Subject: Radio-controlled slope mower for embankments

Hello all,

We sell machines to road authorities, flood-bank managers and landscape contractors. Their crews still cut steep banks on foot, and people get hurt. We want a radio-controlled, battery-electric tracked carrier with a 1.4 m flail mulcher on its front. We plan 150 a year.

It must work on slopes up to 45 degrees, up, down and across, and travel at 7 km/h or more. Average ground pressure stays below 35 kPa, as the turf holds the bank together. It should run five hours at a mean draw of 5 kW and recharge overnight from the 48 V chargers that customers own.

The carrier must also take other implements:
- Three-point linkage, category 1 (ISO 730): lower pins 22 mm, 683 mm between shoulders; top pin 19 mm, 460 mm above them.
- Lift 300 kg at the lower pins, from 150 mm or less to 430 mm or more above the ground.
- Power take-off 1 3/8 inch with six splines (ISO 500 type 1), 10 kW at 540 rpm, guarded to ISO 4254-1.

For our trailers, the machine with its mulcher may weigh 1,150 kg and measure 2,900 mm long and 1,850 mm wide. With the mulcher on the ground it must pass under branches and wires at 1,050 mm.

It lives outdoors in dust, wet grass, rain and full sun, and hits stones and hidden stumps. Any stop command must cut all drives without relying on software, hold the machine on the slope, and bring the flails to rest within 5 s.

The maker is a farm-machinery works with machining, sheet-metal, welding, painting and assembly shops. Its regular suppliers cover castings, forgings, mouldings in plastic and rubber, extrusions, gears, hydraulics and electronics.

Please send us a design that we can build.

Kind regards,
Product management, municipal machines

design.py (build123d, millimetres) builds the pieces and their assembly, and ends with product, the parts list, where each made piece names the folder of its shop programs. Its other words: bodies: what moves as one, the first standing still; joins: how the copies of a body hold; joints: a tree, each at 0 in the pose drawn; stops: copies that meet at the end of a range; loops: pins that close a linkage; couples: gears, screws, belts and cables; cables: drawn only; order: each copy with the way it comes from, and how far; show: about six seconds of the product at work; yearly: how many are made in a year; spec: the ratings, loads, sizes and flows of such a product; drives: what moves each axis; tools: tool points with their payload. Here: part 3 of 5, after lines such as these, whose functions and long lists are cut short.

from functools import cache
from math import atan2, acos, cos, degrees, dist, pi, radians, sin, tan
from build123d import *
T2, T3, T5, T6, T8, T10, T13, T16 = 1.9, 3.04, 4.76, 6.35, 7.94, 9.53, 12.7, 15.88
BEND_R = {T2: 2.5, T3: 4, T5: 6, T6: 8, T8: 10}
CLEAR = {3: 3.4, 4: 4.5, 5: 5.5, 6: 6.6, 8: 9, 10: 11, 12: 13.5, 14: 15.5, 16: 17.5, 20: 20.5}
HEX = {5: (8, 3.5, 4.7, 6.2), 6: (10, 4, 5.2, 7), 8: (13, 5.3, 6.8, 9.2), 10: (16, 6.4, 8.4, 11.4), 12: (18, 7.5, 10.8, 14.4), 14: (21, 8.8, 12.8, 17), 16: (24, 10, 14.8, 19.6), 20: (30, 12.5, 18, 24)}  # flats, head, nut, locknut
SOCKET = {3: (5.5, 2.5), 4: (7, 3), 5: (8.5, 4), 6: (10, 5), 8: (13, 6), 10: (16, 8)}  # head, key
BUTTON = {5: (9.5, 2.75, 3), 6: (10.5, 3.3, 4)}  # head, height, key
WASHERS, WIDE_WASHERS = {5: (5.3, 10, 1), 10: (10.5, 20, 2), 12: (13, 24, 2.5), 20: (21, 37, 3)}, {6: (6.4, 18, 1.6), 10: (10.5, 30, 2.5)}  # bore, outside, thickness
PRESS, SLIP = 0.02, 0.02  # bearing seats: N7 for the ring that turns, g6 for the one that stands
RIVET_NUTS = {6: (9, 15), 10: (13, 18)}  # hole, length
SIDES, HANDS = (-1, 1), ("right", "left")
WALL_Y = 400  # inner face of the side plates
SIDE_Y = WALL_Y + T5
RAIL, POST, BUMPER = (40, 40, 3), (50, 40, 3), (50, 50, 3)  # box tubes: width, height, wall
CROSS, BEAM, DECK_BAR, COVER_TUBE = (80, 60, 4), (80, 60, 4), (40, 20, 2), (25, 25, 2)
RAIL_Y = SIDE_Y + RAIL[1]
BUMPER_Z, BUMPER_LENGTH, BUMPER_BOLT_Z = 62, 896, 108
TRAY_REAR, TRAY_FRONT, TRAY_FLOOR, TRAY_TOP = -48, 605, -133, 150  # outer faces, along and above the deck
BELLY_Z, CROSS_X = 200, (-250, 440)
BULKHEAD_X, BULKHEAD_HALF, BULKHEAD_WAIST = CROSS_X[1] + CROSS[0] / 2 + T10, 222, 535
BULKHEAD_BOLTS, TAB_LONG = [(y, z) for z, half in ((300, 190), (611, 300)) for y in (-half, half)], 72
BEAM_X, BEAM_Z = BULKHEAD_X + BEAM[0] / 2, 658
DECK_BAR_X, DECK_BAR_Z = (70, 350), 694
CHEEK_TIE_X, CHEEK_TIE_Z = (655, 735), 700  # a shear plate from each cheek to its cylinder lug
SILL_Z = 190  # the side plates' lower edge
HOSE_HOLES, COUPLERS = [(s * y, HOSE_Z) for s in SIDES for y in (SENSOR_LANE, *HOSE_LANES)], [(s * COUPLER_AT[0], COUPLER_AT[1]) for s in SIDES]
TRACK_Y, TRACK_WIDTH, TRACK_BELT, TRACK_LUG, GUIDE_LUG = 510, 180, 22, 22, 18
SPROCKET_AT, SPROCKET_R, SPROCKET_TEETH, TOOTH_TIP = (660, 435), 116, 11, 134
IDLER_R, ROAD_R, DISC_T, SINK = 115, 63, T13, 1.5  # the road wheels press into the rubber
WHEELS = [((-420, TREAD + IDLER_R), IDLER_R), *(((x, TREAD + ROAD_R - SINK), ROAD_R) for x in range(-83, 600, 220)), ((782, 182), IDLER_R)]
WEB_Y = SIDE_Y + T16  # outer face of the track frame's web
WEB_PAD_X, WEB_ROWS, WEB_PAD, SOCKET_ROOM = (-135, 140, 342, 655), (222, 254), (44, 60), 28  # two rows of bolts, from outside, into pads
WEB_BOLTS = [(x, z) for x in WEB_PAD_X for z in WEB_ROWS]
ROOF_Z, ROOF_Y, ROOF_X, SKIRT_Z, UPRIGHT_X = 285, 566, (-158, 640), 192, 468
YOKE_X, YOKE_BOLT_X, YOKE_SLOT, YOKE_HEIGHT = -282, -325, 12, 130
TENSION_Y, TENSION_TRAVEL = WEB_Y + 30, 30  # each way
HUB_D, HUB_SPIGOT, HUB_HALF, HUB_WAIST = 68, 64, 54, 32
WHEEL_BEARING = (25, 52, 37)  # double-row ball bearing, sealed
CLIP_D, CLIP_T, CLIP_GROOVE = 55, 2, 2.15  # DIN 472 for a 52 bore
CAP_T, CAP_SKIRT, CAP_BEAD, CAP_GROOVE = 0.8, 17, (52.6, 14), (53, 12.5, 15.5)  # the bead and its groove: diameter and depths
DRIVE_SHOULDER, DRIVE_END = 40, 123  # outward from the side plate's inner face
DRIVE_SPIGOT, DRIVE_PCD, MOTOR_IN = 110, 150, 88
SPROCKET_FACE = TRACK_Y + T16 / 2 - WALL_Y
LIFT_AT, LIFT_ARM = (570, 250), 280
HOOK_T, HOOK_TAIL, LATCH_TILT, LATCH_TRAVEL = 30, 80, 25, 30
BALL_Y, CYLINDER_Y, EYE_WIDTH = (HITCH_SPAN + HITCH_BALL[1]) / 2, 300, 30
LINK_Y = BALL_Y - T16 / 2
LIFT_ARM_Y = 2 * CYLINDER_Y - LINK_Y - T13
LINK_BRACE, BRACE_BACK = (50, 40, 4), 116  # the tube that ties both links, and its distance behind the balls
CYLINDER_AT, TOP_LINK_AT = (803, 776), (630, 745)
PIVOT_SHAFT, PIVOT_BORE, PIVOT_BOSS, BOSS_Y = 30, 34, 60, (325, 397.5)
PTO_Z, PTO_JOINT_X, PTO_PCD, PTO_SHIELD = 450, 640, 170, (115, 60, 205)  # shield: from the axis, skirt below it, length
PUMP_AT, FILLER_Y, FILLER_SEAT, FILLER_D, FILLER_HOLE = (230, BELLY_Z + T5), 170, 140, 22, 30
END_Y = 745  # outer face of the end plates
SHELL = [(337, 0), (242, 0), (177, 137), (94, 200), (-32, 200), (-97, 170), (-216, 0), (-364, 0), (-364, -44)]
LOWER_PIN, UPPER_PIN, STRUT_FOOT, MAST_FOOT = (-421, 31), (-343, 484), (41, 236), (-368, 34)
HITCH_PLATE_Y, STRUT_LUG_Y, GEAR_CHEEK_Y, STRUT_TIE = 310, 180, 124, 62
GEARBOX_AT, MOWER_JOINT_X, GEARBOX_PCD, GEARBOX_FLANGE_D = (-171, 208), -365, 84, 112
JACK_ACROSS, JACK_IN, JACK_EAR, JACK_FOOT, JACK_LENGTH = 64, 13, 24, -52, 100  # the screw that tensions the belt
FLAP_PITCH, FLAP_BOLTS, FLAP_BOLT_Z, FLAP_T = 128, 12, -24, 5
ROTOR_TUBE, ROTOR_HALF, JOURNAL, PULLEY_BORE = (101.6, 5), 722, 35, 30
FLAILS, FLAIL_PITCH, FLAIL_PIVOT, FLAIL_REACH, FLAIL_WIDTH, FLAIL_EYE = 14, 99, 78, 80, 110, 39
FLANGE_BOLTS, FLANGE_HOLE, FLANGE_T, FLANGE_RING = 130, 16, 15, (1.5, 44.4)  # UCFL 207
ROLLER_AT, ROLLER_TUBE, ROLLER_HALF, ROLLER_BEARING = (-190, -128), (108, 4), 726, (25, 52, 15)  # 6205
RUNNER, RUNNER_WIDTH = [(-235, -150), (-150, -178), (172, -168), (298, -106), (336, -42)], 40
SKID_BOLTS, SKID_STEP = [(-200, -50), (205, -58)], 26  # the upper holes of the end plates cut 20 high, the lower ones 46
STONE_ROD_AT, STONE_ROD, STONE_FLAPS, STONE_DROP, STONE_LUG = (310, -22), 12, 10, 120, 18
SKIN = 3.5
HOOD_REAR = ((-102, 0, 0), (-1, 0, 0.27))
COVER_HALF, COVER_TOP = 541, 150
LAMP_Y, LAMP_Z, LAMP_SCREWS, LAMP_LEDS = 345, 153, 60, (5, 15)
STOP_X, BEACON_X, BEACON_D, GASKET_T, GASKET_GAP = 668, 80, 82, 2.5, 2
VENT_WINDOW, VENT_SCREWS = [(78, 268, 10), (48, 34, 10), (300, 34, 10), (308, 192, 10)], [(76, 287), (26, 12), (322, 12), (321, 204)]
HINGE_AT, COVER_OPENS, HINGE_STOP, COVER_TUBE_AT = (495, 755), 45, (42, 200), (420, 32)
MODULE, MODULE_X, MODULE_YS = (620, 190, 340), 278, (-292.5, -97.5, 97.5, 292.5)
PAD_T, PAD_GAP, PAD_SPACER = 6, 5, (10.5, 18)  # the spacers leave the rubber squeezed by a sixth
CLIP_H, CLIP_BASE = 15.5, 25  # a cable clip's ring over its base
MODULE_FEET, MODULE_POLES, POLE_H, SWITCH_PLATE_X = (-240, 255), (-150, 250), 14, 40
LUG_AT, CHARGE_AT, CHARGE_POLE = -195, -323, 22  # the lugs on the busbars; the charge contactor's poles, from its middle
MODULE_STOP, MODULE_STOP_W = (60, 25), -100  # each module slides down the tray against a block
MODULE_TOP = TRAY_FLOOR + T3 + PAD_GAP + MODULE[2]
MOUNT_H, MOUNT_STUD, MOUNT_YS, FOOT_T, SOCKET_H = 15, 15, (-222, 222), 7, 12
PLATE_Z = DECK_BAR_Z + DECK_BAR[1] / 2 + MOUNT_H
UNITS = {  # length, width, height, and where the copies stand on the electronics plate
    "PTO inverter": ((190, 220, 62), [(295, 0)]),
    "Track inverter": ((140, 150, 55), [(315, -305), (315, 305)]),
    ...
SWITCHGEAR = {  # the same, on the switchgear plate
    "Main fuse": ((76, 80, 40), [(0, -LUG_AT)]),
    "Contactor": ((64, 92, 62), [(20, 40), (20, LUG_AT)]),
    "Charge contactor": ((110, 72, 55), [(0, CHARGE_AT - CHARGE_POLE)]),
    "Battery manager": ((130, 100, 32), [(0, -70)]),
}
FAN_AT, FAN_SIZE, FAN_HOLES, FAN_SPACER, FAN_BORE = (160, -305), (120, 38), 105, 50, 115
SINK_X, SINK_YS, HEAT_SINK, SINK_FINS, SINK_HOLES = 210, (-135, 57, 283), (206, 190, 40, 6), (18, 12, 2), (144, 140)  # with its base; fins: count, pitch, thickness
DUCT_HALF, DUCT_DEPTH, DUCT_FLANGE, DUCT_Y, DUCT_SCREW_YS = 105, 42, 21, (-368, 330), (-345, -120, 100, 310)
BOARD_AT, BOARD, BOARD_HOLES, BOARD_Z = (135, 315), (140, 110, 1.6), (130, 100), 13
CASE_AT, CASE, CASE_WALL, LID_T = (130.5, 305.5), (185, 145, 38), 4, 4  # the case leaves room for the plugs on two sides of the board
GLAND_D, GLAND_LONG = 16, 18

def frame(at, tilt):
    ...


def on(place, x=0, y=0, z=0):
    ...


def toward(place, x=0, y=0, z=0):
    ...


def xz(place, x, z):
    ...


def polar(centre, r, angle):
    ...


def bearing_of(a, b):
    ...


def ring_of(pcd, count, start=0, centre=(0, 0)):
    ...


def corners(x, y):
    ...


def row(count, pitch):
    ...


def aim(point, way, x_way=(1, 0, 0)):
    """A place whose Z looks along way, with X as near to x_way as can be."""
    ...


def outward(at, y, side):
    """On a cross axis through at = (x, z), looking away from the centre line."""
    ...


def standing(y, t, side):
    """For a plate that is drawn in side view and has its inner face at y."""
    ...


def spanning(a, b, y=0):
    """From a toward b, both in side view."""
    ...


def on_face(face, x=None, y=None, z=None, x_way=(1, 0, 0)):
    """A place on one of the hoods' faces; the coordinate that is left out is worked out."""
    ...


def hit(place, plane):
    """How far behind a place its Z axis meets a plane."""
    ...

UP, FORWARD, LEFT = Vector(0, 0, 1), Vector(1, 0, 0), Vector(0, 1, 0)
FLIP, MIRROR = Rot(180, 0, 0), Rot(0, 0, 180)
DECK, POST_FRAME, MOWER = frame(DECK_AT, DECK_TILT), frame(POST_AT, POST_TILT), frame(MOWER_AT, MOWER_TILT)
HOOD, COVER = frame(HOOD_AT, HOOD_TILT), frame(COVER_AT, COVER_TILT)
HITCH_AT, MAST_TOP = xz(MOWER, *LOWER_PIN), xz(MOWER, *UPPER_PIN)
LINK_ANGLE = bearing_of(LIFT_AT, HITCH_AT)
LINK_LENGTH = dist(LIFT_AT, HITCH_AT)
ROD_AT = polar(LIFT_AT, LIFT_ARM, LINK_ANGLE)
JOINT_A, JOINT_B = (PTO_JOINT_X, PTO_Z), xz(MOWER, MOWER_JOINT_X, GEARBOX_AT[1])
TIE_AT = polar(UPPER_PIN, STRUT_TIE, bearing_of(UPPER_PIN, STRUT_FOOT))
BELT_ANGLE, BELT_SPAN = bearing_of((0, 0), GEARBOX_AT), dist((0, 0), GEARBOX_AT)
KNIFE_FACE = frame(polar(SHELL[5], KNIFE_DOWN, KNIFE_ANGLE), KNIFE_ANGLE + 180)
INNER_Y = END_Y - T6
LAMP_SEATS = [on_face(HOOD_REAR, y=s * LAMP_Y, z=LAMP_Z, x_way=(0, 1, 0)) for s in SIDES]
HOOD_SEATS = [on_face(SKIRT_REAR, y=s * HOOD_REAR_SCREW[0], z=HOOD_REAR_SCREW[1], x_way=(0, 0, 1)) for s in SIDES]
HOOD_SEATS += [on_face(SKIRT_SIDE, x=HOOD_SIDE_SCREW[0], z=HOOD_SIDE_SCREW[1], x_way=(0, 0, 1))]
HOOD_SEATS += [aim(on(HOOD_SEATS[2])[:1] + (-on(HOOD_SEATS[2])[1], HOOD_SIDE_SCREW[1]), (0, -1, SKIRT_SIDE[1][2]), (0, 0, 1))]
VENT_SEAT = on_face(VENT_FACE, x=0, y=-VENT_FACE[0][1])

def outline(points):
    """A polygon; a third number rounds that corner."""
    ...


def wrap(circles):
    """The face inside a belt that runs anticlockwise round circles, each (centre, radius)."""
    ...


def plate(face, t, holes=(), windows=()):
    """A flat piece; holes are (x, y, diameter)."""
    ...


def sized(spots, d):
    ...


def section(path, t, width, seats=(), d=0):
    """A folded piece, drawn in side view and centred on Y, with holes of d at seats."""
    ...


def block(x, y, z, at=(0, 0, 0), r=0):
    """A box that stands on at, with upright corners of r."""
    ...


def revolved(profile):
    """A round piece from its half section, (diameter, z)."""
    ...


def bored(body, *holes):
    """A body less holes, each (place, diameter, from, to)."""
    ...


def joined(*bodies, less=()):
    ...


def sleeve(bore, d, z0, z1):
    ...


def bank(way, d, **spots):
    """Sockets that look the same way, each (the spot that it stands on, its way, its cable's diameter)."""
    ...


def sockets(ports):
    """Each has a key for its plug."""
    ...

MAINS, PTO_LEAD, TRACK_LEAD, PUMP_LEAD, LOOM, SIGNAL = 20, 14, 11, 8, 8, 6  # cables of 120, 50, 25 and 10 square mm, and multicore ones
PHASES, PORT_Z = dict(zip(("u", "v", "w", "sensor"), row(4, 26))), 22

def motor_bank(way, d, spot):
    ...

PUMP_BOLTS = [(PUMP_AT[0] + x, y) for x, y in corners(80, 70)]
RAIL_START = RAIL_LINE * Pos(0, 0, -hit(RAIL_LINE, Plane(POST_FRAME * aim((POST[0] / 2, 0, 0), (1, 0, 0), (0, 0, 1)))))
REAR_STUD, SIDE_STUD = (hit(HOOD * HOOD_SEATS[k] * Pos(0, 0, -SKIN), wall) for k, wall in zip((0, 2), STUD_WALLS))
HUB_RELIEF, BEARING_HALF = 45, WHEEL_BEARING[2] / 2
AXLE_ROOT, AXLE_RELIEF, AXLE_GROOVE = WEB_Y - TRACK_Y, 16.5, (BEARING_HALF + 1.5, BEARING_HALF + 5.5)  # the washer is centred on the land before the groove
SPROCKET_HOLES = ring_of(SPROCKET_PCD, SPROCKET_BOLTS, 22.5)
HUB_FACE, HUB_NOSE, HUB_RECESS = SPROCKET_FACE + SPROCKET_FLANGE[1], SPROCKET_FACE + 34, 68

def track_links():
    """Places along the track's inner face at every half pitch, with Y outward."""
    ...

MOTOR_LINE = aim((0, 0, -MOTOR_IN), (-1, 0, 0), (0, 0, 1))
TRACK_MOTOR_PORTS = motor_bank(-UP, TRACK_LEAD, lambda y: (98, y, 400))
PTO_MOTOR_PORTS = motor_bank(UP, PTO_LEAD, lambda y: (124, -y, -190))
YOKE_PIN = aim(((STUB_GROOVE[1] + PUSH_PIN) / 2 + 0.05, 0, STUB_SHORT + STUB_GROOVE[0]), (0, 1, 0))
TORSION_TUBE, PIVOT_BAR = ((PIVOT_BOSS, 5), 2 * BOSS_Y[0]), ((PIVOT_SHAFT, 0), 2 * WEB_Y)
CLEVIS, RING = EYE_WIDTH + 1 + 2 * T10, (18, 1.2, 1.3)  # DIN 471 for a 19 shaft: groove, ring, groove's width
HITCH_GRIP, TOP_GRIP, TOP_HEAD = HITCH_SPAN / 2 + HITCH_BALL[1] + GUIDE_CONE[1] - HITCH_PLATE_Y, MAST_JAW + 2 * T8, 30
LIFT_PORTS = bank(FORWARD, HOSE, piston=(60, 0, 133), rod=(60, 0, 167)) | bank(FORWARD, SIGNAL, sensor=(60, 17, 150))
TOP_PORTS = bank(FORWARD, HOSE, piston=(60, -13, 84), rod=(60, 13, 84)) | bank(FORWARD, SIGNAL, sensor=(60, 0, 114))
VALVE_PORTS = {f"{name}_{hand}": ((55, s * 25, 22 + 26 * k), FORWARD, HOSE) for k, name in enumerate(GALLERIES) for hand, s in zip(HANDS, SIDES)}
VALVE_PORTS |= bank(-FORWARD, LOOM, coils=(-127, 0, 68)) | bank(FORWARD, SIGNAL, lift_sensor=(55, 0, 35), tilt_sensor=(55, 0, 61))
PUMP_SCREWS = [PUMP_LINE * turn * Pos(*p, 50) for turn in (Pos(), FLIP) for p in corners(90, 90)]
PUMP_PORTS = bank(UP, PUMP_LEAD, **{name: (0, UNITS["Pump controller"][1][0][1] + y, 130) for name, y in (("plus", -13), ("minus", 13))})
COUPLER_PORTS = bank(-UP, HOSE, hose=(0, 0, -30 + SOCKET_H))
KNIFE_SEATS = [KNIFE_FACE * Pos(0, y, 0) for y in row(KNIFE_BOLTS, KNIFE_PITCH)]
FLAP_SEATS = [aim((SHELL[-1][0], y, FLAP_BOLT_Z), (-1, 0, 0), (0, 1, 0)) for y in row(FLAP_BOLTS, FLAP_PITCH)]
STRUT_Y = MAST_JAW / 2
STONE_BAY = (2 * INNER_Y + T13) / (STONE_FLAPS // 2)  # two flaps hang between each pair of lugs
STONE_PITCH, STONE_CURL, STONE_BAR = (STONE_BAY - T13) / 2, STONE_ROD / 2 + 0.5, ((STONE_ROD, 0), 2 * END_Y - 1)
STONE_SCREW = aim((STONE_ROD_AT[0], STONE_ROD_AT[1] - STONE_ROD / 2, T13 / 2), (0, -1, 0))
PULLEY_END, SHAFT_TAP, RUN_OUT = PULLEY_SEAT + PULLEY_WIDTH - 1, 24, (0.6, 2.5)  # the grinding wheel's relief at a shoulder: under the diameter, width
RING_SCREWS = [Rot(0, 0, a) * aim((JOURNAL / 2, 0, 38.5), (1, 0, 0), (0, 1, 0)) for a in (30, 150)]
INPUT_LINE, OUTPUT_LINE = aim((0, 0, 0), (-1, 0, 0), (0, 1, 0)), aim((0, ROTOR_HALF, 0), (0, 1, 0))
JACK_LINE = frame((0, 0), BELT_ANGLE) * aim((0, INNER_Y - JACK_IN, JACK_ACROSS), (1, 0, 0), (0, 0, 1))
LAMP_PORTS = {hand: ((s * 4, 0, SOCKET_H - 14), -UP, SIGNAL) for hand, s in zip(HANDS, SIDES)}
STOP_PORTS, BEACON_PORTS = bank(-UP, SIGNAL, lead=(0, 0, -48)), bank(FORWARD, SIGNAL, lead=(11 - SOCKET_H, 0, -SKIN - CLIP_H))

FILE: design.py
def make_lamp_lens():
    with BuildPart() as lens:
        add(block(82, 21, 8, r=4))
        fillet(lens.edges().group_by(Axis.Z)[-1], 3)
        with Locations(*((x, 0, 4.5) for x in row(*LAMP_LEDS))):  # a dome over each LED
            Sphere(4.4)
    return lens.part


def make_stop_body():
    return joined(revolved([(0, -48), (20, -48), (20, -SKIN - 16), (22, -SKIN - 16), (22, 0), (56, 0), (56, 2), (30, 2), (28, 14), (0, 14)]), *sockets(STOP_PORTS))


def make_stop_button():
    return revolved([(0, 14), (38, 14), (42, 18), (42, 36), (36, 41), (0, 42)])


def make_beacon_base():
    return revolved([(0, -SKIN - 22), (22, -SKIN - 22), (22, GASKET_GAP), (BEACON_D, GASKET_GAP), (BEACON_D, 24), (0, 24)])


def make_beacon_gasket():
    return sleeve(22.5, BEACON_D, 0, GASKET_T)


def make_beacon_lens():
    with BuildPart() as lens:
        add(sleeve(0, 80, 24, 38))
        fillet(lens.edges().sort_by(Axis.Z)[-1], 6)
    return lens.part


def make_panel_nut():
    return hexagon(27, 6, 22)


# ---- Electrics ----
def feet(size):
    """Where a unit's screws go: at its corners if it is large, else at the ends of its longer side."""
    x, y, _ = size
    return corners(x - 16, y - 16) if min(x, y) > 120 else [(0, v) for v in row(2, y - 16)] if y > x else [(v, 0) for v in row(2, x - 16)]


def housing(size):
    """A unit's body, without the flange that stands out at both ends of its longer side."""
    x, y, z = size
    return (x - 34, y, z) if x >= y else (x, y - 34, z)


SIZES = {name: size for name, (size, _) in (UNITS | SWITCHGEAR).items()}


def on_top(name, d, **spots):
    return bank(UP, d, **{port: (*spot, SIZES[name][2]) for port, spot in spots.items()})


def on_end(name, side, d, **spots):
    return bank(FORWARD * side, d, **{port: (side * housing(SIZES[name])[0] / 2, y, z) for port, (y, z) in spots.items()})


def inverter_ports(name, d):
    return motor_bank(FORWARD, d, lambda y: (housing(SIZES[name])[0] / 2, y, PORT_Z))


BOX_TOPS = {
    PTO_LEAD: dict(pto_plus=(-22, 30), pto_minus=(-22, -30)),
    TRACK_LEAD: dict(right_plus=(24, -66), right_minus=(2, -66), left_plus=(24, 66), left_minus=(2, 66)),
    PUMP_LEAD: dict(pump_plus=(24, -26), pump_minus=(24, -46)),
}
# Micro-Fit 3.0, along the board's inner and rear edge: ways, and the lead's diameter. No two on an edge are alike, and each lead has a gland of its own
BOARD_EDGES = [
    (180, 1, dict(drives=(12, SIGNAL), supply=(10, LOOM), radio=(6, LOOM), fan=(4, SIGNAL), battery=(8, LOOM))),
    (90, 0, dict(beacon=(2, SIGNAL), stop=(6, SIGNAL), lamps=(4, SIGNAL), valves=(10, LOOM))),
]
BOARD_PLUG_PITCH, BOARD_PLUG_Z, PLUG_PITCH, PEG_IN = 23, 5.5, 3, 4.6
BOARD_PLUGS = {name: (Rot(0, 0, turn) * Pos(x, BOARD[axis] / 2), *plug) for turn, axis, plugs in BOARD_EDGES for (name, plug), x in zip(plugs.items(), row(len(plugs), BOARD_PLUG_PITCH))}
LUG_T, LUG_WALL, LUG_NOSE = 4, 2.5, 30
PORTS = {
    "PTO inverter": inverter_ports("PTO inverter", PTO_LEAD) | on_top("PTO inverter", PTO_LEAD, plus=(-70, 30), minus=(-70, -30)) | on_top("PTO inverter", SIGNAL, bus_in=(72, 80), bus_out=(72, -80)),
    "Track inverter": inverter_ports("Track inverter", TRACK_LEAD) | on_top("Track inverter", TRACK_LEAD, plus=(-34, 0), minus=(-57, 0)) | on_top("Track inverter", SIGNAL, bus_in=(60, -40), bus_out=(41, -40)),
    "Pump controller": on_end("Pump controller", 1, PUMP_LEAD, motor_plus=(-13, PORT_Z), motor_minus=(13, PORT_Z)) | on_top("Pump controller", PUMP_LEAD, plus=(-26, 14), minus=(-26, -14)) | on_top("Pump controller", SIGNAL, bus_in=(24, 16), bus_out=(24, -16)),
    "Converter": on_top("Converter", LOOM, feed=(-24, -14), out=(-24, 14)),
    "Distribution box": on_end("Distribution box", -1, MAINS, plus=(40, 25), minus=(-40, 25)) | {name: port for d, spots in BOX_TOPS.items() for name, port in on_top("Distribution box", d, **spots).items()},
    "Charging socket": on_end("Charging socket", -1, TRACK_LEAD, plus=(-30, PORT_Z), minus=(-8, PORT_Z)) | on_end("Charging socket", -1, SIGNAL, pilot=(14, PORT_Z)),
    "Radio receiver": on_top("Radio receiver", LOOM, lead=(14, -20)) | on_top("Radio receiver", SIGNAL, bus_out=(-14, -24)),
    "Key switch": on_end("Key switch", -1, LOOM, feed=(-12, PORT_Z)) | on_top("Key switch", LOOM, out=(0, -16)),
    "Slope sensor": on_top("Slope sensor", SIGNAL, lead=(0, 0)),
    "Main fuse": on_end("Main fuse", 1, MAINS, battery=(0, PORT_Z)) | on_end("Main fuse", -1, MAINS, load=(0, PORT_Z)) | on_top("Main fuse", SIGNAL, tap=(-20, 0)),
    "Contactor": on_end("Contactor", -1, MAINS, battery=(0, PORT_Z)) | on_end("Contactor", 1, MAINS, load=(0, 46)) | on_top("Contactor", SIGNAL, coil=(0, 0), tap=(-20, -14), load_tap=(20, -14)),
    "Charge contactor": on_end("Charge contactor", -1, TRACK_LEAD, battery_minus=(CHARGE_POLE, 18)) | on_top("Charge contactor", SIGNAL, coil=(-24, 20), pilot=(20, 20))
    | on_end("Charge contactor", 1, TRACK_LEAD, battery_plus=(CHARGE_POLE, 18), plus=(-CHARGE_POLE, 42), minus=(CHARGE_POLE, 42)),
    "Battery manager": on_top("Battery manager", SIGNAL, plus=(-36, 36), minus=(-36, -36), coil_plus=(-14, 36), coil_minus=(-14, -36), cells=(-36, 0), precharge=(14, 36), charge=(14, -36))
    | on_top("Battery manager", LOOM, board=(34, 10), key=(34, -14)),
    "Battery module": bank(UP, SIGNAL, cells_in=(-106, 40, MODULE[2]), cells_out=(-106, -40, MODULE[2])),
    **{name: bank(FORWARD, d, lead=(LUG_NOSE, 0, d / 2 + LUG_WALL + 0.5)) for name, d in (("Cable lug", MAINS), ("Charge lug", TRACK_LEAD))},
    "Fan": bank(LEFT, SIGNAL, lead=(0, FAN_SIZE[0] / 2, FAN_SIZE[1] / 2)),
    "Controller board": {name: (on(seat, 0, -SOCKET_H, BOARD_PLUG_Z), Vector(toward(seat, y=1)), d) for name, (seat, _, d) in BOARD_PLUGS.items()},
    "Track motor": TRACK_MOTOR_PORTS, "PTO motor": PTO_MOTOR_PORTS, "Pump motor": PUMP_PORTS, "Valve block": VALVE_PORTS, "Coupler": COUPLER_PORTS,
    "Lift barrel": LIFT_PORTS, "Top link barrel": TOP_PORTS, "Lamp base": LAMP_PORTS, "Stop body": STOP_PORTS, "Beacon base": BEACON_PORTS,
}


def unit(name, *features):
    """A bought housing on its flange, with its sockets."""
    size = SIZES[name]
    with BuildPart() as body:
        add(block(*housing(size), r=4))
        chamfer(body.edges().group_by(Axis.Z)[-1], 2)
    whole = joined(body.part, block(*size[:2], FOOT_T, r=4), *sockets(PORTS[name]), *features)
    return bored(whole, *((Pos(*p), CLEAR[5], 0, FOOT_T) for p in feet(size)))


def make_inverter(name):
    x, y, z = housing(SIZES[name])
    return unit(name, *(block(x / 3, 3, 8, (x / 20, v, z - 1)) for v in row(8, y / 10)))


def make_charging_socket():
    top = SIZES["Charging socket"][2]
    return unit("Charging socket", Pos(0, -21) * sleeve(34, 42, top - 1, top + 14))


def make_key_switch():
    top = SIZES["Key switch"][2]
    return unit("Key switch", Pos(0, 17) * sleeve(0, 20, top - 1, top + 6), block(22, 3, 22, (0, 17, top + 5), 1))


MODULE_TAPS = [(aim((x, 0, 0), (0, 0, -1)), 10, 22) for x in MODULE_FEET] + [(Pos(x, 0, MODULE[2] + POLE_H), 8, 14) for x in MODULE_POLES] + [(Pos(SWITCH_PLATE_X, 0, MODULE[2]), 8, 14)]


def make_battery_module():
    x, y, z = MODULE
    poles = [Pos(u, 0, 0) * sleeve(0, 26, z, z + POLE_H) for u in MODULE_POLES]
    grips = [block(90, 30, 16, (u, 0, z - 16), 8) for u in (-240, 175)]
    return bored(joined(block(x, y, z, r=8), *poles, *sockets(PORTS["Battery module"]), less=grips), *((seat, d, -depth, 0) for seat, d, depth in MODULE_TAPS))


def make_cable_lug(name):
    (_, _, z), _, d = PORTS[name]["lead"]
    palm = plate(wrap([((0, 0), 12), ((22, -11), 0), ((22, 11), 0)]), LUG_T, [(0, 0, 8.4)])
    return joined(palm, aim((16, 0, z), (1, 0, 0), (0, 1, 0)) * sleeve(0, d + 2 * LUG_WALL, 0, LUG_NOSE + SOCKET_H - 16))


PAD = (90, 2 * MODULE_YS[-1] + MODULE[1])
PAD_EDGE, PAD_HOLES = [(*corners(*PAD)[k], 8) for k in (0, 2, 1, 3)], [(0, y, PAD_SPACER[1] + 4) for y in MODULE_YS]


def make_battery_pad():
    return plate(outline(PAD_EDGE), PAD_T, PAD_HOLES)


def make_pole_cap():
    return revolved([(14, 0), (22, 0), (21, 12), (17, 15), (0, 15), (0, 13), (14, 13)])


def make_cable_clip():
    """The cable runs through its ring along X."""
    ring = aim((0, 0, CLIP_H), (1, 0, 0), (0, 1, 0)) * sleeve(LOOM + 0.4, LOOM + 4, -3, 3)
    return joined(block(CLIP_BASE, CLIP_BASE, 2, r=3), block(6, 4, CLIP_H - LOOM / 2 - 1), ring)


def make_busbar():
    right, left = CHARGE_AT - 17, MODULE_YS[-1] + 18
    return plate(outline([(-16, right, 5), (16, right, 5), (16, left, 5), (-16, left, 5)]), T5, [(0, y, CLEAR[8]) for y in (*MODULE_YS, LUG_AT, -LUG_AT, CHARGE_AT)])


def unit_screws(units):
    return [(x + u, y + v) for size, spots in units.values() for x, y in spots for u, v in feet(size)]


def shifted(at, spots):
    return [(at[0] + x, at[1] + y) for x, y in spots]


MOUNTS = [(x, y) for x in DECK_BAR_X for y in MOUNT_YS]
CASE_CORNERS, BOARD_IN_CASE = corners(CASE[0] - 10, CASE[1] - 10), (BOARD_AT[0] - CASE_AT[0], BOARD_AT[1] - CASE_AT[1])
FAN_SCREWS, BOARD_SCREWS, CASE_SCREWS = shifted(FAN_AT, corners(FAN_HOLES, FAN_HOLES)), shifted(BOARD_AT, corners(*BOARD_HOLES)), shifted(CASE_AT, CASE_CORNERS)
SINK_SCREWS = [spot for y in SINK_YS for spot in shifted((SINK_X, y), corners(*SINK_HOLES))]
DUCT_SCREWS = [(SINK_X + side * (DUCT_HALF + DUCT_FLANGE - 8), y) for side in SIDES for y in DUCT_SCREW_YS]
PLATE_TAPS = sized(unit_screws(UNITS) + CASE_SCREWS + SINK_SCREWS + DUCT_SCREWS, 5) + sized(FAN_SCREWS, 4)
SWITCH_TAPS = sized(unit_screws(SWITCHGEAR), 5)


def make_electronics_plate():
    holes = [*PLATE_TAPS, *sized(MOUNTS, 8), (PUMP_AT[0], FILLER_Y, FILLER_HOLE), (*FAN_AT, FAN_BORE)]
    return plate(outline([(28, -386, 8), (392, -386, 8), (392, 386, 8), (28, 386, 8)]), T10, holes)


# The fan blows down through the plate and along the fins, and on into the motors' bay
def make_heat_sink():
    (x, y, z, base), (count, pitch, t) = HEAT_SINK, SINK_FINS
    with BuildPart() as sink:
        add(bored(block(x, y, base), *((Pos(*p), CLEAR[5], 0, base) for p in corners(*SINK_HOLES))))
        with GridLocations(pitch, 0, count, 1):
            add(block(t, y, z))
    return sink.part


def make_air_duct():
    """A hat section under the electronics plate, with a tab that closes the fan's end."""
    (start, end), half, floor, wide = DUCT_Y, DUCT_HALF, -DUCT_DEPTH - T2, DUCT_HALF + DUCT_FLANGE
    path = [(-wide, -T2), (-half - T2, -T2), (-half - T2, floor), (half + T2, floor), (half + T2, -T2), (wide, -T2)]
    hat = Pos(0, (start + end) / 2) * section(path, T2, end - start)
    tab = Rot(0, 0, 90) * section([(start - 8, -0.3), (start - 8, floor), (start + 10, floor)], T2, 2 * (half - BEND_R[T2] - 0.5))
    holes = [(Pos(x - SINK_X, y), CLEAR[5], -T2, 0) for x, y in DUCT_SCREWS] + [(Pos(PUMP_AT[0] - SINK_X, FILLER_Y, floor), FILLER_D + 4, 0, T2)]
    return bored(joined(hat, tab), *holes)


def make_switchgear_plate():
    right, left = CHARGE_AT - 62, MODULE_YS[-1] + 22
    return plate(outline([(-75, right, 8), (75, right, 8), (75, left, 8), (-75, left, 8)]), T10, SWITCH_TAPS + [(0, y, 10) for y in MODULE_YS[::3]])


def make_rubber_mount():
    return bored(joined(sleeve(0, 25, 0, MOUNT_H), shank(6, MOUNT_STUD)), (Pos(), 6, MOUNT_H - 8, MOUNT_H))


def make_fan():
    size, deep = FAN_SIZE
    with BuildPart() as fan:
        add(bored(block(size, size, deep, r=6), (Pos(), FAN_BORE, 0, deep), *((Pos(*p), CLEAR[4], 0, deep) for p in corners(FAN_HOLES, FAN_HOLES))))
        add(sleeve(0, 44, 0, deep - 2))
        with PolarLocations(0, 2, 45, 180):
            add(block(size - 2, 5, 3))
        with Locations(*(Rot(0, 0, a) * Pos(37, 0, deep / 2) * Rot(35, 0, 0) for a in range(0, 360, 60))):
            Box(36, 26, 1.5)
    return joined(fan.part, *sockets(PORTS["Fan"]))


def make_fan_shroud():
    size = FAN_SIZE[0]
    return bored(block(size, size, FAN_SPACER, r=6), (Pos(), FAN_BORE, 0, FAN_SPACER), *((Pos(*p), 8.5, 0, FAN_SPACER) for p in corners(FAN_HOLES, FAN_HOLES)))


def make_controller_board():
    """A socket of up to six ways has one peg, and a larger one two."""
    x, y, t = BOARD
    pegs = [on(seat, u, -PEG_IN)[:2] for seat, ways, _ in BOARD_PLUGS.values() for u in (row(2, (ways / 2 - 1) * PLUG_PITCH - 4.3) if ways > 6 else [0])]
    return plate(outline([(-x / 2, -y / 2), (x / 2, -y / 2), (x / 2, y / 2), (-x / 2, y / 2)]), t, sized(corners(*BOARD_HOLES), 3.2) + sized(pegs, 3))


def gland_seat(plug):
    """On the case's wall, in line with a plug of the board."""
    place = Pos(*BOARD_IN_CASE, BOARD_Z + BOARD_PLUG_Z) * plug * Rot(-90, 0, 0)
    wall = Plane((-CASE[0] / 2, -CASE[1] / 2, 0), z_dir=toward(place, z=1))
    return place * Pos(0, 0, -hit(place, wall))


GLAND_SEATS = [(gland_seat(seat), d) for seat, _, d in BOARD_PLUGS.values()]
CASE_TAPS = [(Pos(*p, BOARD_Z), 3, 7) for p in shifted(BOARD_IN_CASE, corners(*BOARD_HOLES))]


def make_controller_case():
    x, y, z = CASE
    walls = joined(block(x, y, z, r=5), less=[block(x - 2 * CASE_WALL, y - 2 * CASE_WALL, z, (0, 0, CASE_WALL))])
    bosses = [Pos(*p) * sleeve(0, 9.6, 0, z) for p in CASE_CORNERS] + [seat * sleeve(0, 7, 1 - BOARD_Z, 0) for seat, _, _ in CASE_TAPS]
    holes = [(Pos(*p), CLEAR[5], 0, z) for p in CASE_CORNERS] + [(seat, d, -depth, 0) for seat, d, depth in CASE_TAPS]
    return bored(joined(walls, *bosses), *holes, *((seat, GLAND_D, -CASE_WALL, 0) for seat, _ in GLAND_SEATS))


def make_gland(d):
    dome = revolved([(d, -8), (GLAND_D, -8), (GLAND_D, 5), (18, 5), (18, GLAND_LONG - 4), (d + 4, GLAND_LONG), (d, GLAND_LONG)])
    return joined(dome, hexagon(19, 5, GLAND_D))


# The seal in the lid's rim is left out
def make_controller_lid():
    return bored(block(*CASE[:2], LID_T, r=5), *((Pos(*p), CLEAR[5], 0, LID_T) for p in CASE_CORNERS))

# ---- Standard parts ----
def hexagon(flats, high, bore=0):
    with BuildPart() as body:
        with BuildSketch():
            RegularPolygon(flats / 2, 6, major_radius=False)
        extrude(amount=high)
        edge = flats * 0.062
        add(revolved([(bore, 0), (flats, 0), (flats * 1.2, edge * 1.3), (flats * 1.2, high - edge * 1.3), (flats, high), (bore, high)]), mode=Mode.INTERSECT)
    return body.part


def shank(d, length):
    tip = min(0.6, 0.12 * d)
    return revolved([(0, -length), (d - 2 * tip, -length), (d, tip - length), (d, 0), (0, 0)])


def key_socket(flats, top, depth):
    with BuildPart() as socket:
        with BuildSketch(Plane.XY.offset(top - depth)):
            RegularPolygon(flats / 2, 6, major_radius=False)
        extrude(amount=depth)
    return socket.part


@cache
def make_bolt(d, length):
    return joined(hexagon(*HEX[d][:2]), shank(d, length))


@cache
def make_cap_screw(d, length):
    head, key = SOCKET[d]
    return joined(revolved([(0, 0), (head, 0), (head, 0.9 * d), (0.9 * head, d), (0, d)]), shank(d, length), less=[key_socket(key, d, 0.55 * d)])


@cache
def make_button_screw(d, length):
    head, high, key = BUTTON[d]
    dome = revolved([(0, 0), (head, 0), (head, 0.15 * high), (0.9 * head, 0.4 * high), (0.48 * head, high), (0, high)])
    return joined(dome, shank(d, length), less=[key_socket(key, high, 0.6 * high)])


def make_set_screw(d, length):
    return joined(shank(d, length), less=[key_socket(d / 2, 0, d / 2)])


@cache
def make_nut(d):
    return hexagon(HEX[d][0], HEX[d][2], d)


@cache
def make_locknut(d):
    flats, _, nut, high = HEX[d]
    return joined(make_nut(d), revolved([(d, nut), (0.94 * flats, nut), (0.8 * flats, high), (d, high)]))


def make_spacer(d, length):
    return bored(joined(hexagon(1.75 * d, length), shank(d, 2 * d)), (Pos(), d, length - 2.5 * d, length))


# A rivet nut is drawn without the bulge that setting raises behind the wall
def make_rivet_nut(d):
    hole, long = RIVET_NUTS[d]
    return sleeve(d, hole, -long, 0)


# The plug's ribs are drawn as they lie, flattened against the tube
def make_tube_cap():
    inner = BUMPER[0] - 2 * BUMPER[2]
    return joined(block(BUMPER[0], BUMPER[1], 4, r=6), block(inner, inner, 14, (0, 0, -14), 3), less=[block(inner - 6, inner - 6, 14, (0, 0, -14), 2)])


def make_inner_ring(size):
    return sleeve(size[0], size[0] + 8.6, 0, size[2])


def make_outer_ring(size):
    bore, d, wide = size
    return revolved([(bore + 8.7, 0.3), (d - 8.6, 0.3), (d - 8.6, 0), (d, 0), (d, wide), (d - 8.6, wide), (d - 8.6, wide - 0.3), (bore + 8.7, wide - 0.3)])


def make_circlip():
    return joined(sleeve(46, CLIP_D, 0, CLIP_T), less=[block(20, 12, CLIP_T, (26, 0, 0))])


def make_hub_cap():
    """Its slit skirt springs in, and the bead catches in the hub's groove."""
    d, (bead, deep), t = WHEEL_BEARING[1] - PRESS, CAP_BEAD, 2 * CAP_T
    skirt = [(d - 1 - t, -CAP_SKIRT), (d - 1, -CAP_SKIRT), (d, -deep - 1.2), (bead, -deep), (d, 1.2 - deep), (d, 0)]
    cap = revolved(skirt + [(d + 4, 0), (d + 4, t), (d, t), (d - 1, 15), (d - 9, 19), (0, 20), (0, 20 - CAP_T), (d - 9.6, 19 - CAP_T), (d - 1 - t, 14.4), (d - t, 0), (d - t, -deep)])
    return joined(cap, less=[Rot(0, 0, a) * block(60, 1.5, CAP_SKIRT - 2, (0, 0, -CAP_SKIRT)) for a in (0, 60, 120)])


def make_washer(d):
    return make_ring(*WASHERS[d])


def make_ring(bore, d, t):
    return sleeve(bore, d, 0, t)


def standard(norm, *size):
    makers = {"ISO4017": make_bolt, "ISO4762": make_cap_screw, "ISO7380": make_button_screw, "ISO4026": make_set_screw, "ISO4032": make_nut, "ISO7040": make_locknut, "ISO7089": make_washer}
    return makers[norm](*size)


STANDARD = {
    **{name: ("ISO4017", d, length) for name, d, length in (
        ("Bumper bolt", 10, 25), ("Web bolt", 12, 35), ("Yoke bolt", 10, 40), ("Tension screw", 16, 150), ("Drive bolt", 10, 30), ("Sprocket bolt", 10, 30),
        ("Hub bolt", 12, 30), ("PTO bolt", 12, 25), ("Pump bolt", 10, 20), ("Tie bolt", 12, 100), ("Strut bolt", 16, 40), ("Mast bolt", 12, 40),
        ("Knife bolt", 8, 12), ("Flap bolt", 6, 20), ("Skid bolt", 12, 30), ("Flail bolt", 12, 75), ("Flange bolt", 14, 45), ("Roller bolt", 12, 20),
        ("Gearbox bolt", 10, 25), ("Module bolt", 10, 25), ("Pole bolt", 8, 16), ("Switchgear bolt", 8, 20), ("Hinge bolt", 10, 35),
        ("Bulkhead bolt", 8, 20), ("Lug bolt", 8, 20), ("Pivot bolt", 12, 30), ("Jack screw", 10, JACK_LENGTH))},
    **{name: ("ISO4762", d, length) for name, d, length in (
        ("Cap screw", 8, 16), ("Guard screw", 8, 16), ("Switchgear screw", 5, 16), ("Unit screw", 5, 16), ("Plate screw", 6, 16), ("Fan screw", 4, 45),
        ("Board screw", 3, 6), ("Lid screw", 5, 50), ("Sink screw", 5, 12), ("Duct screw", 5, 10), ("Lamp screw", 5, 10), ("Hinge stop", 8, 16), ("Pump screw", 6, 20))},
    **{name: ("ISO7380", d, length) for name, d, length in (("Hood screw", 6, 16), ("Cover screw", 6, 12), ("Vent screw", 5, 16))},
    **{name: ("ISO7040", d) for name, d in (
        ("Bearing nut", 20), ("Axle nut", 20), ("Tie nut", 12), ("Strut nut", 16), ("Mast nut", 12), ("Skid nut", 12), ("Flail nut", 12), ("Flange nut", 14), ("Yoke nut", 10),
        ("Vent nut", 5), ("Hinge nut", 10), ("Hinge stop nut", 8), ("Lug nut", 8), ("Flap nut", 6))},
    "Tension nut": ("ISO4032", 16),
    "Jack nut": ("ISO4032", 10),
    "Stone screw": ("ISO4026", 6, 8),
    **{name: ("ISO7089", d) for name, d in (("Axle washer", 20), ("Bearing washer", 20), ("Yoke washer", 10), ("Gearbox washer", 10), ("Vent washer", 5), ("Web washer", 12))},
}


# ---- Where each copy stands; the right-hand ones come first ----
def both(place):
    """The places that place(side) gives, for the right side and the left."""
    found = [place(side) for side in SIDES]
    return [p for group in found for p in (group if isinstance(group, list) else [group])]


def lifted(places, z, turn=Pos()):
    return [place * Pos(0, 0, z) * turn for place in places]


def crosswise(x, t, side, z=0):
    """For a plate that stands out from a track frame's web and has its rear face at x."""
    return aim((x if side > 0 else x + t, side * WEB_Y, z), (side, 0, 0), (0, side, 0))


def through(at, half, x_way=(1, 0, 0)):
    """For a bar that runs across, from y = -half."""
    return aim((at[0], -half, at[1]), (0, 1, 0), x_way)


def bar_from(a, b, y, side):
    return MOWER * aim((a[0], side * y, a[1]), (0, side, 0), (b[0] - a[0], 0, b[1] - a[1]))


def on_mower(spots, y, side):
    return [MOWER * outward(at, y, side) for at in spots]


TOP_WINDOW = min((tuple(gap.position)[:2] for gap in track_links()[1::2]), key=lambda p: dist(p, polar(SPROCKET_AT, SPROCKET_R, 65)))
DRIVES = both(lambda s: outward(SPROCKET_AT, WALL_Y, s))
SPROCKETS = [drive * Rot(0, 0, -s * bearing_of(SPROCKET_AT, TOP_WINDOW)) for s, drive in zip(SIDES, DRIVES)]
HUBS = both(lambda s: [outward(at, TRACK_Y, s) for at, _ in WHEELS])
HUB_IS_IDLER = [r == IDLER_R for _, r in WHEELS] * 2
TENSIONERS = both(lambda s: aim((0, s * TENSION_Y, WHEELS[0][0][1]), (-1, 0, 0), (0, 1, 0)))
YOKE_CLAMPS = both(lambda s: outward((YOKE_BOLT_X, WHEELS[0][0][1]), SIDE_Y, s))
LINKS = frame(LIFT_AT, LINK_ANGLE)
LIFTS, TOP_LINK = both(lambda s: spanning(CYLINDER_AT, ROD_AT, s * CYLINDER_Y)), spanning(MAST_TOP, TOP_LINK_AT)
LIFT_LENGTH, TOP_LENGTH = dist(CYLINDER_AT, ROD_AT), dist(MAST_TOP, TOP_LINK_AT)
LUG_Y = EYE_WIDTH / 2 + 0.5
PTO = aim((BULKHEAD_X, 0, PTO_Z), (1, 0, 0), (0, 0, 1))
SHAFT_A, SHAFT_B = spanning(JOINT_A, JOINT_B), spanning(JOINT_B, JOINT_A)
GEARBOX = MOWER * Pos(GEARBOX_AT[0], 0, GEARBOX_AT[1])
YOKES = [aim(SHAFT_A.position, (-1, 0, 0), (0, 1, 0)), aim(SHAFT_B.position, toward(MOWER, x=1), (0, 1, 0))]
PULLEY_SHAFTS = [GEARBOX * OUTPUT_LINE, MOWER * OUTPUT_LINE]
FLAIL_ROWS = [MOWER * Pos(0, y, 0) * Rot(0, 180 * k + 720 / FLAILS * (k // 2), 0) for k, y in enumerate(row(FLAILS, FLAIL_PITCH))]
FLAIL_GRIP = FLAIL_EYE / 2 + 1 + T8
ROLLER_ENDS, ROTOR_ENDS = both(lambda s: on_mower([ROLLER_AT], ROLLER_HALF, s)), both(lambda s: on_mower([(0, 0)], END_Y, s))
FLAP = MOWER * aim((SHELL[-1][0], 0, FLAP_BOLT_Z), (-1, 0, 0), (0, -1, 0))
STONE_HANG = 7.2  # the flaps hang this many degrees off plumb
STONE_LUGS = [MOWER * standing(y - T13 / 2, T13, 1) for y in row(STONE_FLAPS // 2 - 1, STONE_BAY)]
BELT_LINE, JACK = Rot(0, 0, BELT_ANGLE), GEARBOX * JACK_LINE
HOOKS = both(lambda s: LINKS * Pos(LINK_LENGTH, 0, 0) * standing(BALL_Y - HOOK_T / 2, HOOK_T, s))
PUMP = Pos(PUMP_AT[0], 0, PUMP_AT[1])
MODULES = [DECK * Pos(MODULE_X, y, MODULE_TOP - MODULE[2]) for y in MODULE_YS]
SWITCH_PLATE, PLATE = DECK * Pos(MODULE_X + SWITCH_PLATE_X, 0, MODULE_TOP + T10), Pos(0, 0, PLATE_Z + T10)
BUSBARS = [DECK * Pos(MODULE_X + x, 0, MODULE_TOP + POLE_H) for x in MODULE_POLES]  # minus, plus
LUGS = [BUSBARS[0] * Pos(0, LUG_AT), BUSBARS[1] * Pos(0, -LUG_AT) * MIRROR, BUSBARS[0] * Pos(0, CHARGE_AT), BUSBARS[1] * Pos(0, CHARGE_AT) * MIRROR]
CONTROLLER, UNDER_PLATE = PLATE * Pos(*CASE_AT), PLATE * Pos(0, 0, -T10)
LAMPS = [HOOD * seat for seat in LAMP_SEATS]
VENT_FIXINGS = [COVER * VENT_SEAT * Pos(*at) for at in VENT_SCREWS]
CLIPS = {  # each with the copy that it sticks on
    **{f"pump {pole}": ("Deck bar-2", Pos(DECK_BAR_X[1], PUMP_PORTS[pole][0][1], DECK_BAR_Z - DECK_BAR[1] / 2) * FLIP) for pole in ("plus", "minus")},
    "valves": ("Battery tray-1", DECK * aim((TRAY_FRONT, 150, -30), FORWARD, -UP)),
    "lamps": ("Battery module-4", DECK * Pos(400, 360, MODULE_TOP) * MIRROR),
    **{f"{hand} lamp": ("Hood-1", HOOD * on_face(HOOD_REAR, y=s * 210, z=LAMP_Z, x_way=-LEFT) * Pos(0, 0, -SKIN) * FLIP) for hand, s in zip(HANDS, SIDES)},
    "hinge": ("Cover tube-1", COVER * Pos(COVER_TUBE_AT[0], 345, COVER_TUBE_AT[1] + COVER_TUBE[0] / 2) * MIRROR),
    "beacon": ("Service cover-1", COVER * Pos(200, 0, COVER_TOP - SKIN) * FLIP),
}

AT = {
    "Side plate": both(lambda s: standing(WALL_Y, T5, s)),
    "Drive doubler": both(lambda s: standing(SIDE_Y, T8, s)),
    "Battery tray": [DECK],
    "Module stop": [DECK * aim((TRAY_REAR + T3, y, MODULE_STOP_W), FORWARD, LEFT) for y in MODULE_YS],
    "Web pad": both(lambda s: [outward((x, sum(WEB_ROWS) / 2), WALL_Y, s) * FLIP for x in WEB_PAD_X]),
    "Cross member": [through((x, BELLY_Z + CROSS[1] / 2), WALL_Y) for x in CROSS_X],
    "Belly plate": [Pos(0, 0, BELLY_Z)],
    "Bulkhead": [aim((BULKHEAD_X, 0, 0), (1, 0, 0), (0, 1, 0))],
    "Bulkhead tab": [aim((BULKHEAD_X - T10, y, z), (1, 0, 0), (0, 1 if z < PTO_Z else -1, 0)) for y, z in BULKHEAD_BOLTS],
    "PTO shield": [aim((BULKHEAD_X + T10 + PTO_SHIELD[2] / 2, 0, PTO_Z), UP, -LEFT)],
    "Grommet": [aim((BULKHEAD_X, y, z), (1, 0, 0), (0, 1, 0)) for y, z in HOSE_HOLES],
    "Tower beam": [through((BEAM_X, BEAM_Z), RAIL_Y)],
    "Deck bar": [through((x, DECK_BAR_Z), WALL_Y) for x in DECK_BAR_X],
    "Side rail": both(lambda s: Pos(0, s * (SIDE_Y + RAIL[1] / 2), 0) * RAIL_START),
    "Rear post": both(lambda s: POST_FRAME * Pos(0, s * (SIDE_Y + POST[1] / 2), 0)),
    "Tower cheek": both(lambda s: standing(RAIL_Y, T6, s)),
    "Cheek tie": both(lambda s: Pos(sum(CHEEK_TIE_X) / 2, s * (RAIL_Y + CYLINDER_Y + CLEVIS / 2) / 2, CHEEK_TIE_Z)),
    "Cylinder lug": both(lambda s: [standing(y, T10, s) for y in (CYLINDER_Y - LUG_Y - T10, CYLINDER_Y + LUG_Y)]),
    "Top link lug": both(lambda s: standing(LUG_Y, T10, s)),
    "Rear hood stud": lifted([HOOD * seat for seat in HOOD_SEATS[:2]], -SKIN - REAR_STUD),
    "Side hood stud": lifted([HOOD * seat for seat in HOOD_SEATS[2:]], -SKIN - SIDE_STUD),
    "Bumper": [POST_FRAME * through((-POST[0] / 2 - BUMPER[0] / 2, BUMPER_Z), BUMPER_LENGTH / 2)],
    "Bumper cap": both(lambda s: POST_FRAME * outward((-POST[0] / 2 - BUMPER[0] / 2, BUMPER_Z), BUMPER_LENGTH / 2, s)),
    "Track web": both(lambda s: standing(SIDE_Y, T16, s)),
    "Track rib": [Pos(0, -SIDE_Y, SILL_Z - T10), Pos(0, SIDE_Y, SILL_Z) * FLIP],
    "Track roof": both(lambda s: aim((sum(ROOF_X) / 2, s * WEB_Y, 0), (0, 0, 1), (0, s, 0))),
    "Tension plate": both(lambda s: crosswise(ROOF_X[0] - T16, T16, s)),
    "Track upright": both(lambda s: crosswise(UPRIGHT_X, T10, s, ROOF_Z)),
    "Web washer": both(lambda s: [outward(at, WEB_Y, s) for at in WEB_BOLTS]),
    "Idler yoke": both(lambda s: outward((YOKE_X + T6, WHEELS[0][0][1]), WEB_Y, s)),
    "Yoke washer": lifted(YOKE_CLAMPS, 0, FLIP),
    "Yoke bolt": lifted(YOKE_CLAMPS, -WASHERS[10][2], FLIP),
    "Yoke nut": lifted(YOKE_CLAMPS, T16 + T6),
    "Tension screw": lifted(TENSIONERS, -YOKE_X - T6 - HEX[16][1]),
    "Tension nut": lifted(TENSIONERS, T16 - ROOF_X[0]),
    "Wheel hub": HUBS,
    "Road disc": [hub * Pos(0, 0, z) for hub, idler in zip(HUBS, HUB_IS_IDLER) if not idler for z in (-HUB_WAIST - DISC_T, HUB_WAIST)],
    "Idler disc": [hub * Pos(0, 0, z) for hub, idler in zip(HUBS, HUB_IS_IDLER) if idler for z in (-HUB_WAIST - DISC_T, HUB_WAIST)],
    "Stub axle": HUBS,
    "Wheel inner ring": lifted(HUBS, -BEARING_HALF),
    "Wheel outer ring": lifted(HUBS, -BEARING_HALF),
    "Circlip": lifted(HUBS, BEARING_HALF),
    "Wheel seal": lifted(HUBS, 1 - HUB_HALF),
    "Bearing washer": lifted(HUBS, BEARING_HALF),
    "Bearing nut": lifted(HUBS, BEARING_HALF + WASHERS[20][2]),
    "Hub cap": lifted(HUBS, HUB_HALF),
    "Axle washer": lifted(HUBS[:: len(WHEELS)], AXLE_ROOT - T16, FLIP),
    "Axle nut": [hub * Pos(0, 0, AXLE_ROOT - T16 - (0 if k % len(WHEELS) else WASHERS[20][2])) * FLIP for k, hub in enumerate(HUBS)],
    "Track": both(lambda s: aim((0, s * TRACK_Y, 0), (0, -1, 0))),
    "Track gearbox": DRIVES,
    "Track output": SPROCKETS,
    **{name: [aim(on(drive * MOTOR_LINE), -FORWARD, UP) for drive in DRIVES] for name in ("Track motor", "Track rotor", "Track brake")},
    "Drive bolt": [drive * Pos(*p, T5 + T8) for drive in DRIVES for p in ring_of(DRIVE_PCD, 6)],
    "Sprocket hub": SPROCKETS,
    "Sprocket": lifted(SPROCKETS, SPROCKET_FACE - T16),
    "Sprocket bolt": [place * Pos(*p, HUB_FACE) for place in SPROCKETS for p in SPROCKET_HOLES],
    "Hub washer": lifted(SPROCKETS, DRIVE_END + 1) + lifted(PULLEY_SHAFTS, PULLEY_END + 1),
    "PTO gearbox": [PTO],
    "PTO stub": [PTO * Rot(0, 0, 90)],
    **{name: [PTO] for name in ("PTO motor", "PTO rotor", "PTO brake", "PTO cowl")},
    "PTO bolt": [PTO * Pos(*p, T10) for p in ring_of(PTO_PCD, 4, 45)],
    "Shaft yoke": YOKES,
    "Yoke pin": [yoke * YOKE_PIN for yoke in YOKES],
    "Shaft cross": [SHAFT_A, SHAFT_B],
    "Outer shaft": [SHAFT_A],
    "Inner shaft": [SHAFT_B],
    "Outer guard": [SHAFT_A],
    "Inner guard": [SHAFT_B],
    "Torsion tube": [through(LIFT_AT, BOSS_Y[0])],
    "Pivot boss": both(lambda s: outward(LIFT_AT, BOSS_Y[0], s)),
    "Pivot bush": both(lambda s: outward(LIFT_AT, BOSS_Y[1], s)),
    "Pivot shaft": [through(LIFT_AT, PIVOT_BAR[1] / 2)],
    "Pivot washer": both(lambda s: outward(LIFT_AT, WEB_Y, s)),
    "Lower link": both(lambda s: LINKS * standing(LINK_Y, T16, s)),
    "Link brace": [LINKS * through((LINK_LENGTH - BRACE_BACK, 0), LINK_Y)],
    "Catch hook": HOOKS,
    "Hook latch": HOOKS,
    "Hitch ball": both(lambda s: outward(HITCH_AT, BALL_Y, s)),
    "Lift arm": both(lambda s: LINKS * standing(LIFT_ARM_Y, T13, s)),
    "Lift barrel": LIFTS,
    "Lift rod": lifted(LIFTS, LIFT_LENGTH),
    "Top link barrel": [TOP_LINK],
    "Top link rod": lifted([TOP_LINK], TOP_LENGTH),
    "Cylinder pin": both(lambda s: outward(CYLINDER_AT, CYLINDER_Y + CLEVIS / 2, s)) + [outward(TOP_LINK_AT, CLEVIS / 2, -1)],
    "Top pin": [outward(MAST_TOP, TOP_GRIP / 2, -1) * Rot(0, 0, 90)],
    "Rod pin": both(lambda s: outward(ROD_AT, LIFT_ARM_Y, s) * FLIP),
    "Hitch pin": both(lambda s: outward(HITCH_AT, HITCH_PLATE_Y + HITCH_GRIP, s) * Rot(0, 0, -90 * s)),
    **{name: [PUMP] for name in ("Valve block", "Pump motor", "Oil tank")},
    "Filler neck": [PUMP * Pos(0, FILLER_Y, FILLER_SEAT)],
    "Filler grommet": [Pos(PUMP_AT[0], FILLER_Y, PLATE_Z)],
    "Pump screw": lifted([PUMP * seat for seat in PUMP_SCREWS], 10),
    "Pump bolt": [Pos(x, y, BELLY_Z) * FLIP for x, y in PUMP_BOLTS],
    "Coupler": [aim((BULKHEAD_X + T10, y, z), (1, 0, 0), (0, 1, 0)) for y, z in COUPLERS],
    "Mulcher shell": [MOWER],
    "Right end plate": [MOWER * standing(INNER_Y, T6, -1)],
    "Left end plate": [MOWER * standing(INNER_Y, T6, 1)],
    "Hitch plate": both(lambda s: MOWER * standing(HITCH_PLATE_Y, T13, s)),
    "Hitch boss": both(lambda s: on_mower([LOWER_PIN], HITCH_PLATE_Y + T13, s)),
    "Strut lug": both(lambda s: MOWER * standing(STRUT_LUG_Y, T10, s)),
    "Right gear cheek": [MOWER * standing(GEAR_CHEEK_Y, T6, -1)],
    "Left gear cheek": [MOWER * standing(GEAR_CHEEK_Y, T6, 1)],
    "Gear lid": [MOWER],
    "Strut": both(lambda s: bar_from(UPPER_PIN, STRUT_FOOT, STRUT_Y, s)),
    "Mast leg": both(lambda s: bar_from(TIE_AT, MAST_FOOT, STRUT_Y + T8, s)),
    "Mast spacer": [MOWER * through(TIE_AT, STRUT_Y)],
    "Tie bolt": on_mower([TIE_AT], STRUT_Y + 2 * T8, -1),
    "Tie nut": on_mower([TIE_AT], STRUT_Y + 2 * T8, 1),
    "Strut bolt": both(lambda s: on_mower([STRUT_FOOT], STRUT_LUG_Y + T10 + T8, s)),
    "Strut nut": lifted(both(lambda s: on_mower([STRUT_FOOT], STRUT_LUG_Y, s)), 0, FLIP),
    "Mast bolt": both(lambda s: on_mower([MAST_FOOT], HITCH_PLATE_Y + T13, s)),
    "Mast nut": lifted(both(lambda s: on_mower([MAST_FOOT], HITCH_PLATE_Y - T8, s)), 0, FLIP),
    "Counter knife": [MOWER * KNIFE_FACE * Pos(0, 0, -T3 - T10)],
    "Knife bolt": [MOWER * seat for seat in KNIFE_SEATS],
    "Rubber flap": [FLAP],
    "Flap strip": lifted([FLAP], FLAP_T),
    "Flap bolt": lifted([MOWER * seat for seat in FLAP_SEATS], FLAP_T + T3),
    "Flap nut": lifted([MOWER * seat for seat in FLAP_SEATS], -T3, FLIP),
    "Stone flap": [Pos(0, bay + y, 0) * frame(xz(MOWER, *STONE_ROD_AT), STONE_HANG) for bay in row(STONE_FLAPS // 2, STONE_BAY) for y in row(2, STONE_PITCH)],
    "Stone lug": STONE_LUGS,
    "Stone screw": [lug * STONE_SCREW * Pos(0, 0, 8) for lug in STONE_LUGS],
    "Stone rod": [MOWER * through(STONE_ROD_AT, STONE_BAR[1] / 2)],
    "Skid": both(lambda s: MOWER * standing(END_Y, T6, s)),
    "Skid runner": both(lambda s: MOWER * Pos(0, s * (END_Y + RUNNER_WIDTH / 2), 0)),
    "Skid bolt": both(lambda s: on_mower(SKID_BOLTS, END_Y + T6, s)),
    "Skid nut": lifted(both(lambda s: on_mower(SKID_BOLTS, INNER_Y, s)), 0, FLIP),
    "Rotor tube": [MOWER * through((0, 0), ROTOR_HALF)],
    "Rotor stub": on_mower([(0, 0)], ROTOR_HALF, -1),
    "Drive stub": PULLEY_SHAFTS[1:],
    "Flail lug": [place * standing(FLAIL_GRIP - T8, T8, s) for place in FLAIL_ROWS for s in SIDES],
    "Flail": [place * Pos(FLAIL_PIVOT, 0, 0) for place in FLAIL_ROWS],
    "Flail bush": [place * outward((FLAIL_PIVOT, 0), 0, 1) for place in FLAIL_ROWS],
    "Flail bolt": [place * outward((FLAIL_PIVOT, 0), FLAIL_GRIP, -1) for place in FLAIL_ROWS],
    "Flail nut": [place * outward((FLAIL_PIVOT, 0), FLAIL_GRIP, 1) for place in FLAIL_ROWS],
    "Flange bearing": [ROTOR_ENDS[0], ROTOR_ENDS[1] * MIRROR],  # both nipples look up
    "Flange ring": ROTOR_ENDS,
    "Ring screw": [end * seat * Pos(0, 0, 8) for end in ROTOR_ENDS for seat in RING_SCREWS],
    "Flange bolt": [end * Pos(*p, FLANGE_T) for end in ROTOR_ENDS for p in ring_of(FLANGE_BOLTS, 2)],
    "Slot cover": both(lambda s: MOWER * standing(INNER_Y - T3, T3, s)),
    "Flange nut": [end * Pos(*p, -T6 - T3) * FLIP for end in ROTOR_ENDS for p in ring_of(FLANGE_BOLTS, 2)],
    "Roller tube": [MOWER * through(ROLLER_AT, ROLLER_HALF)],
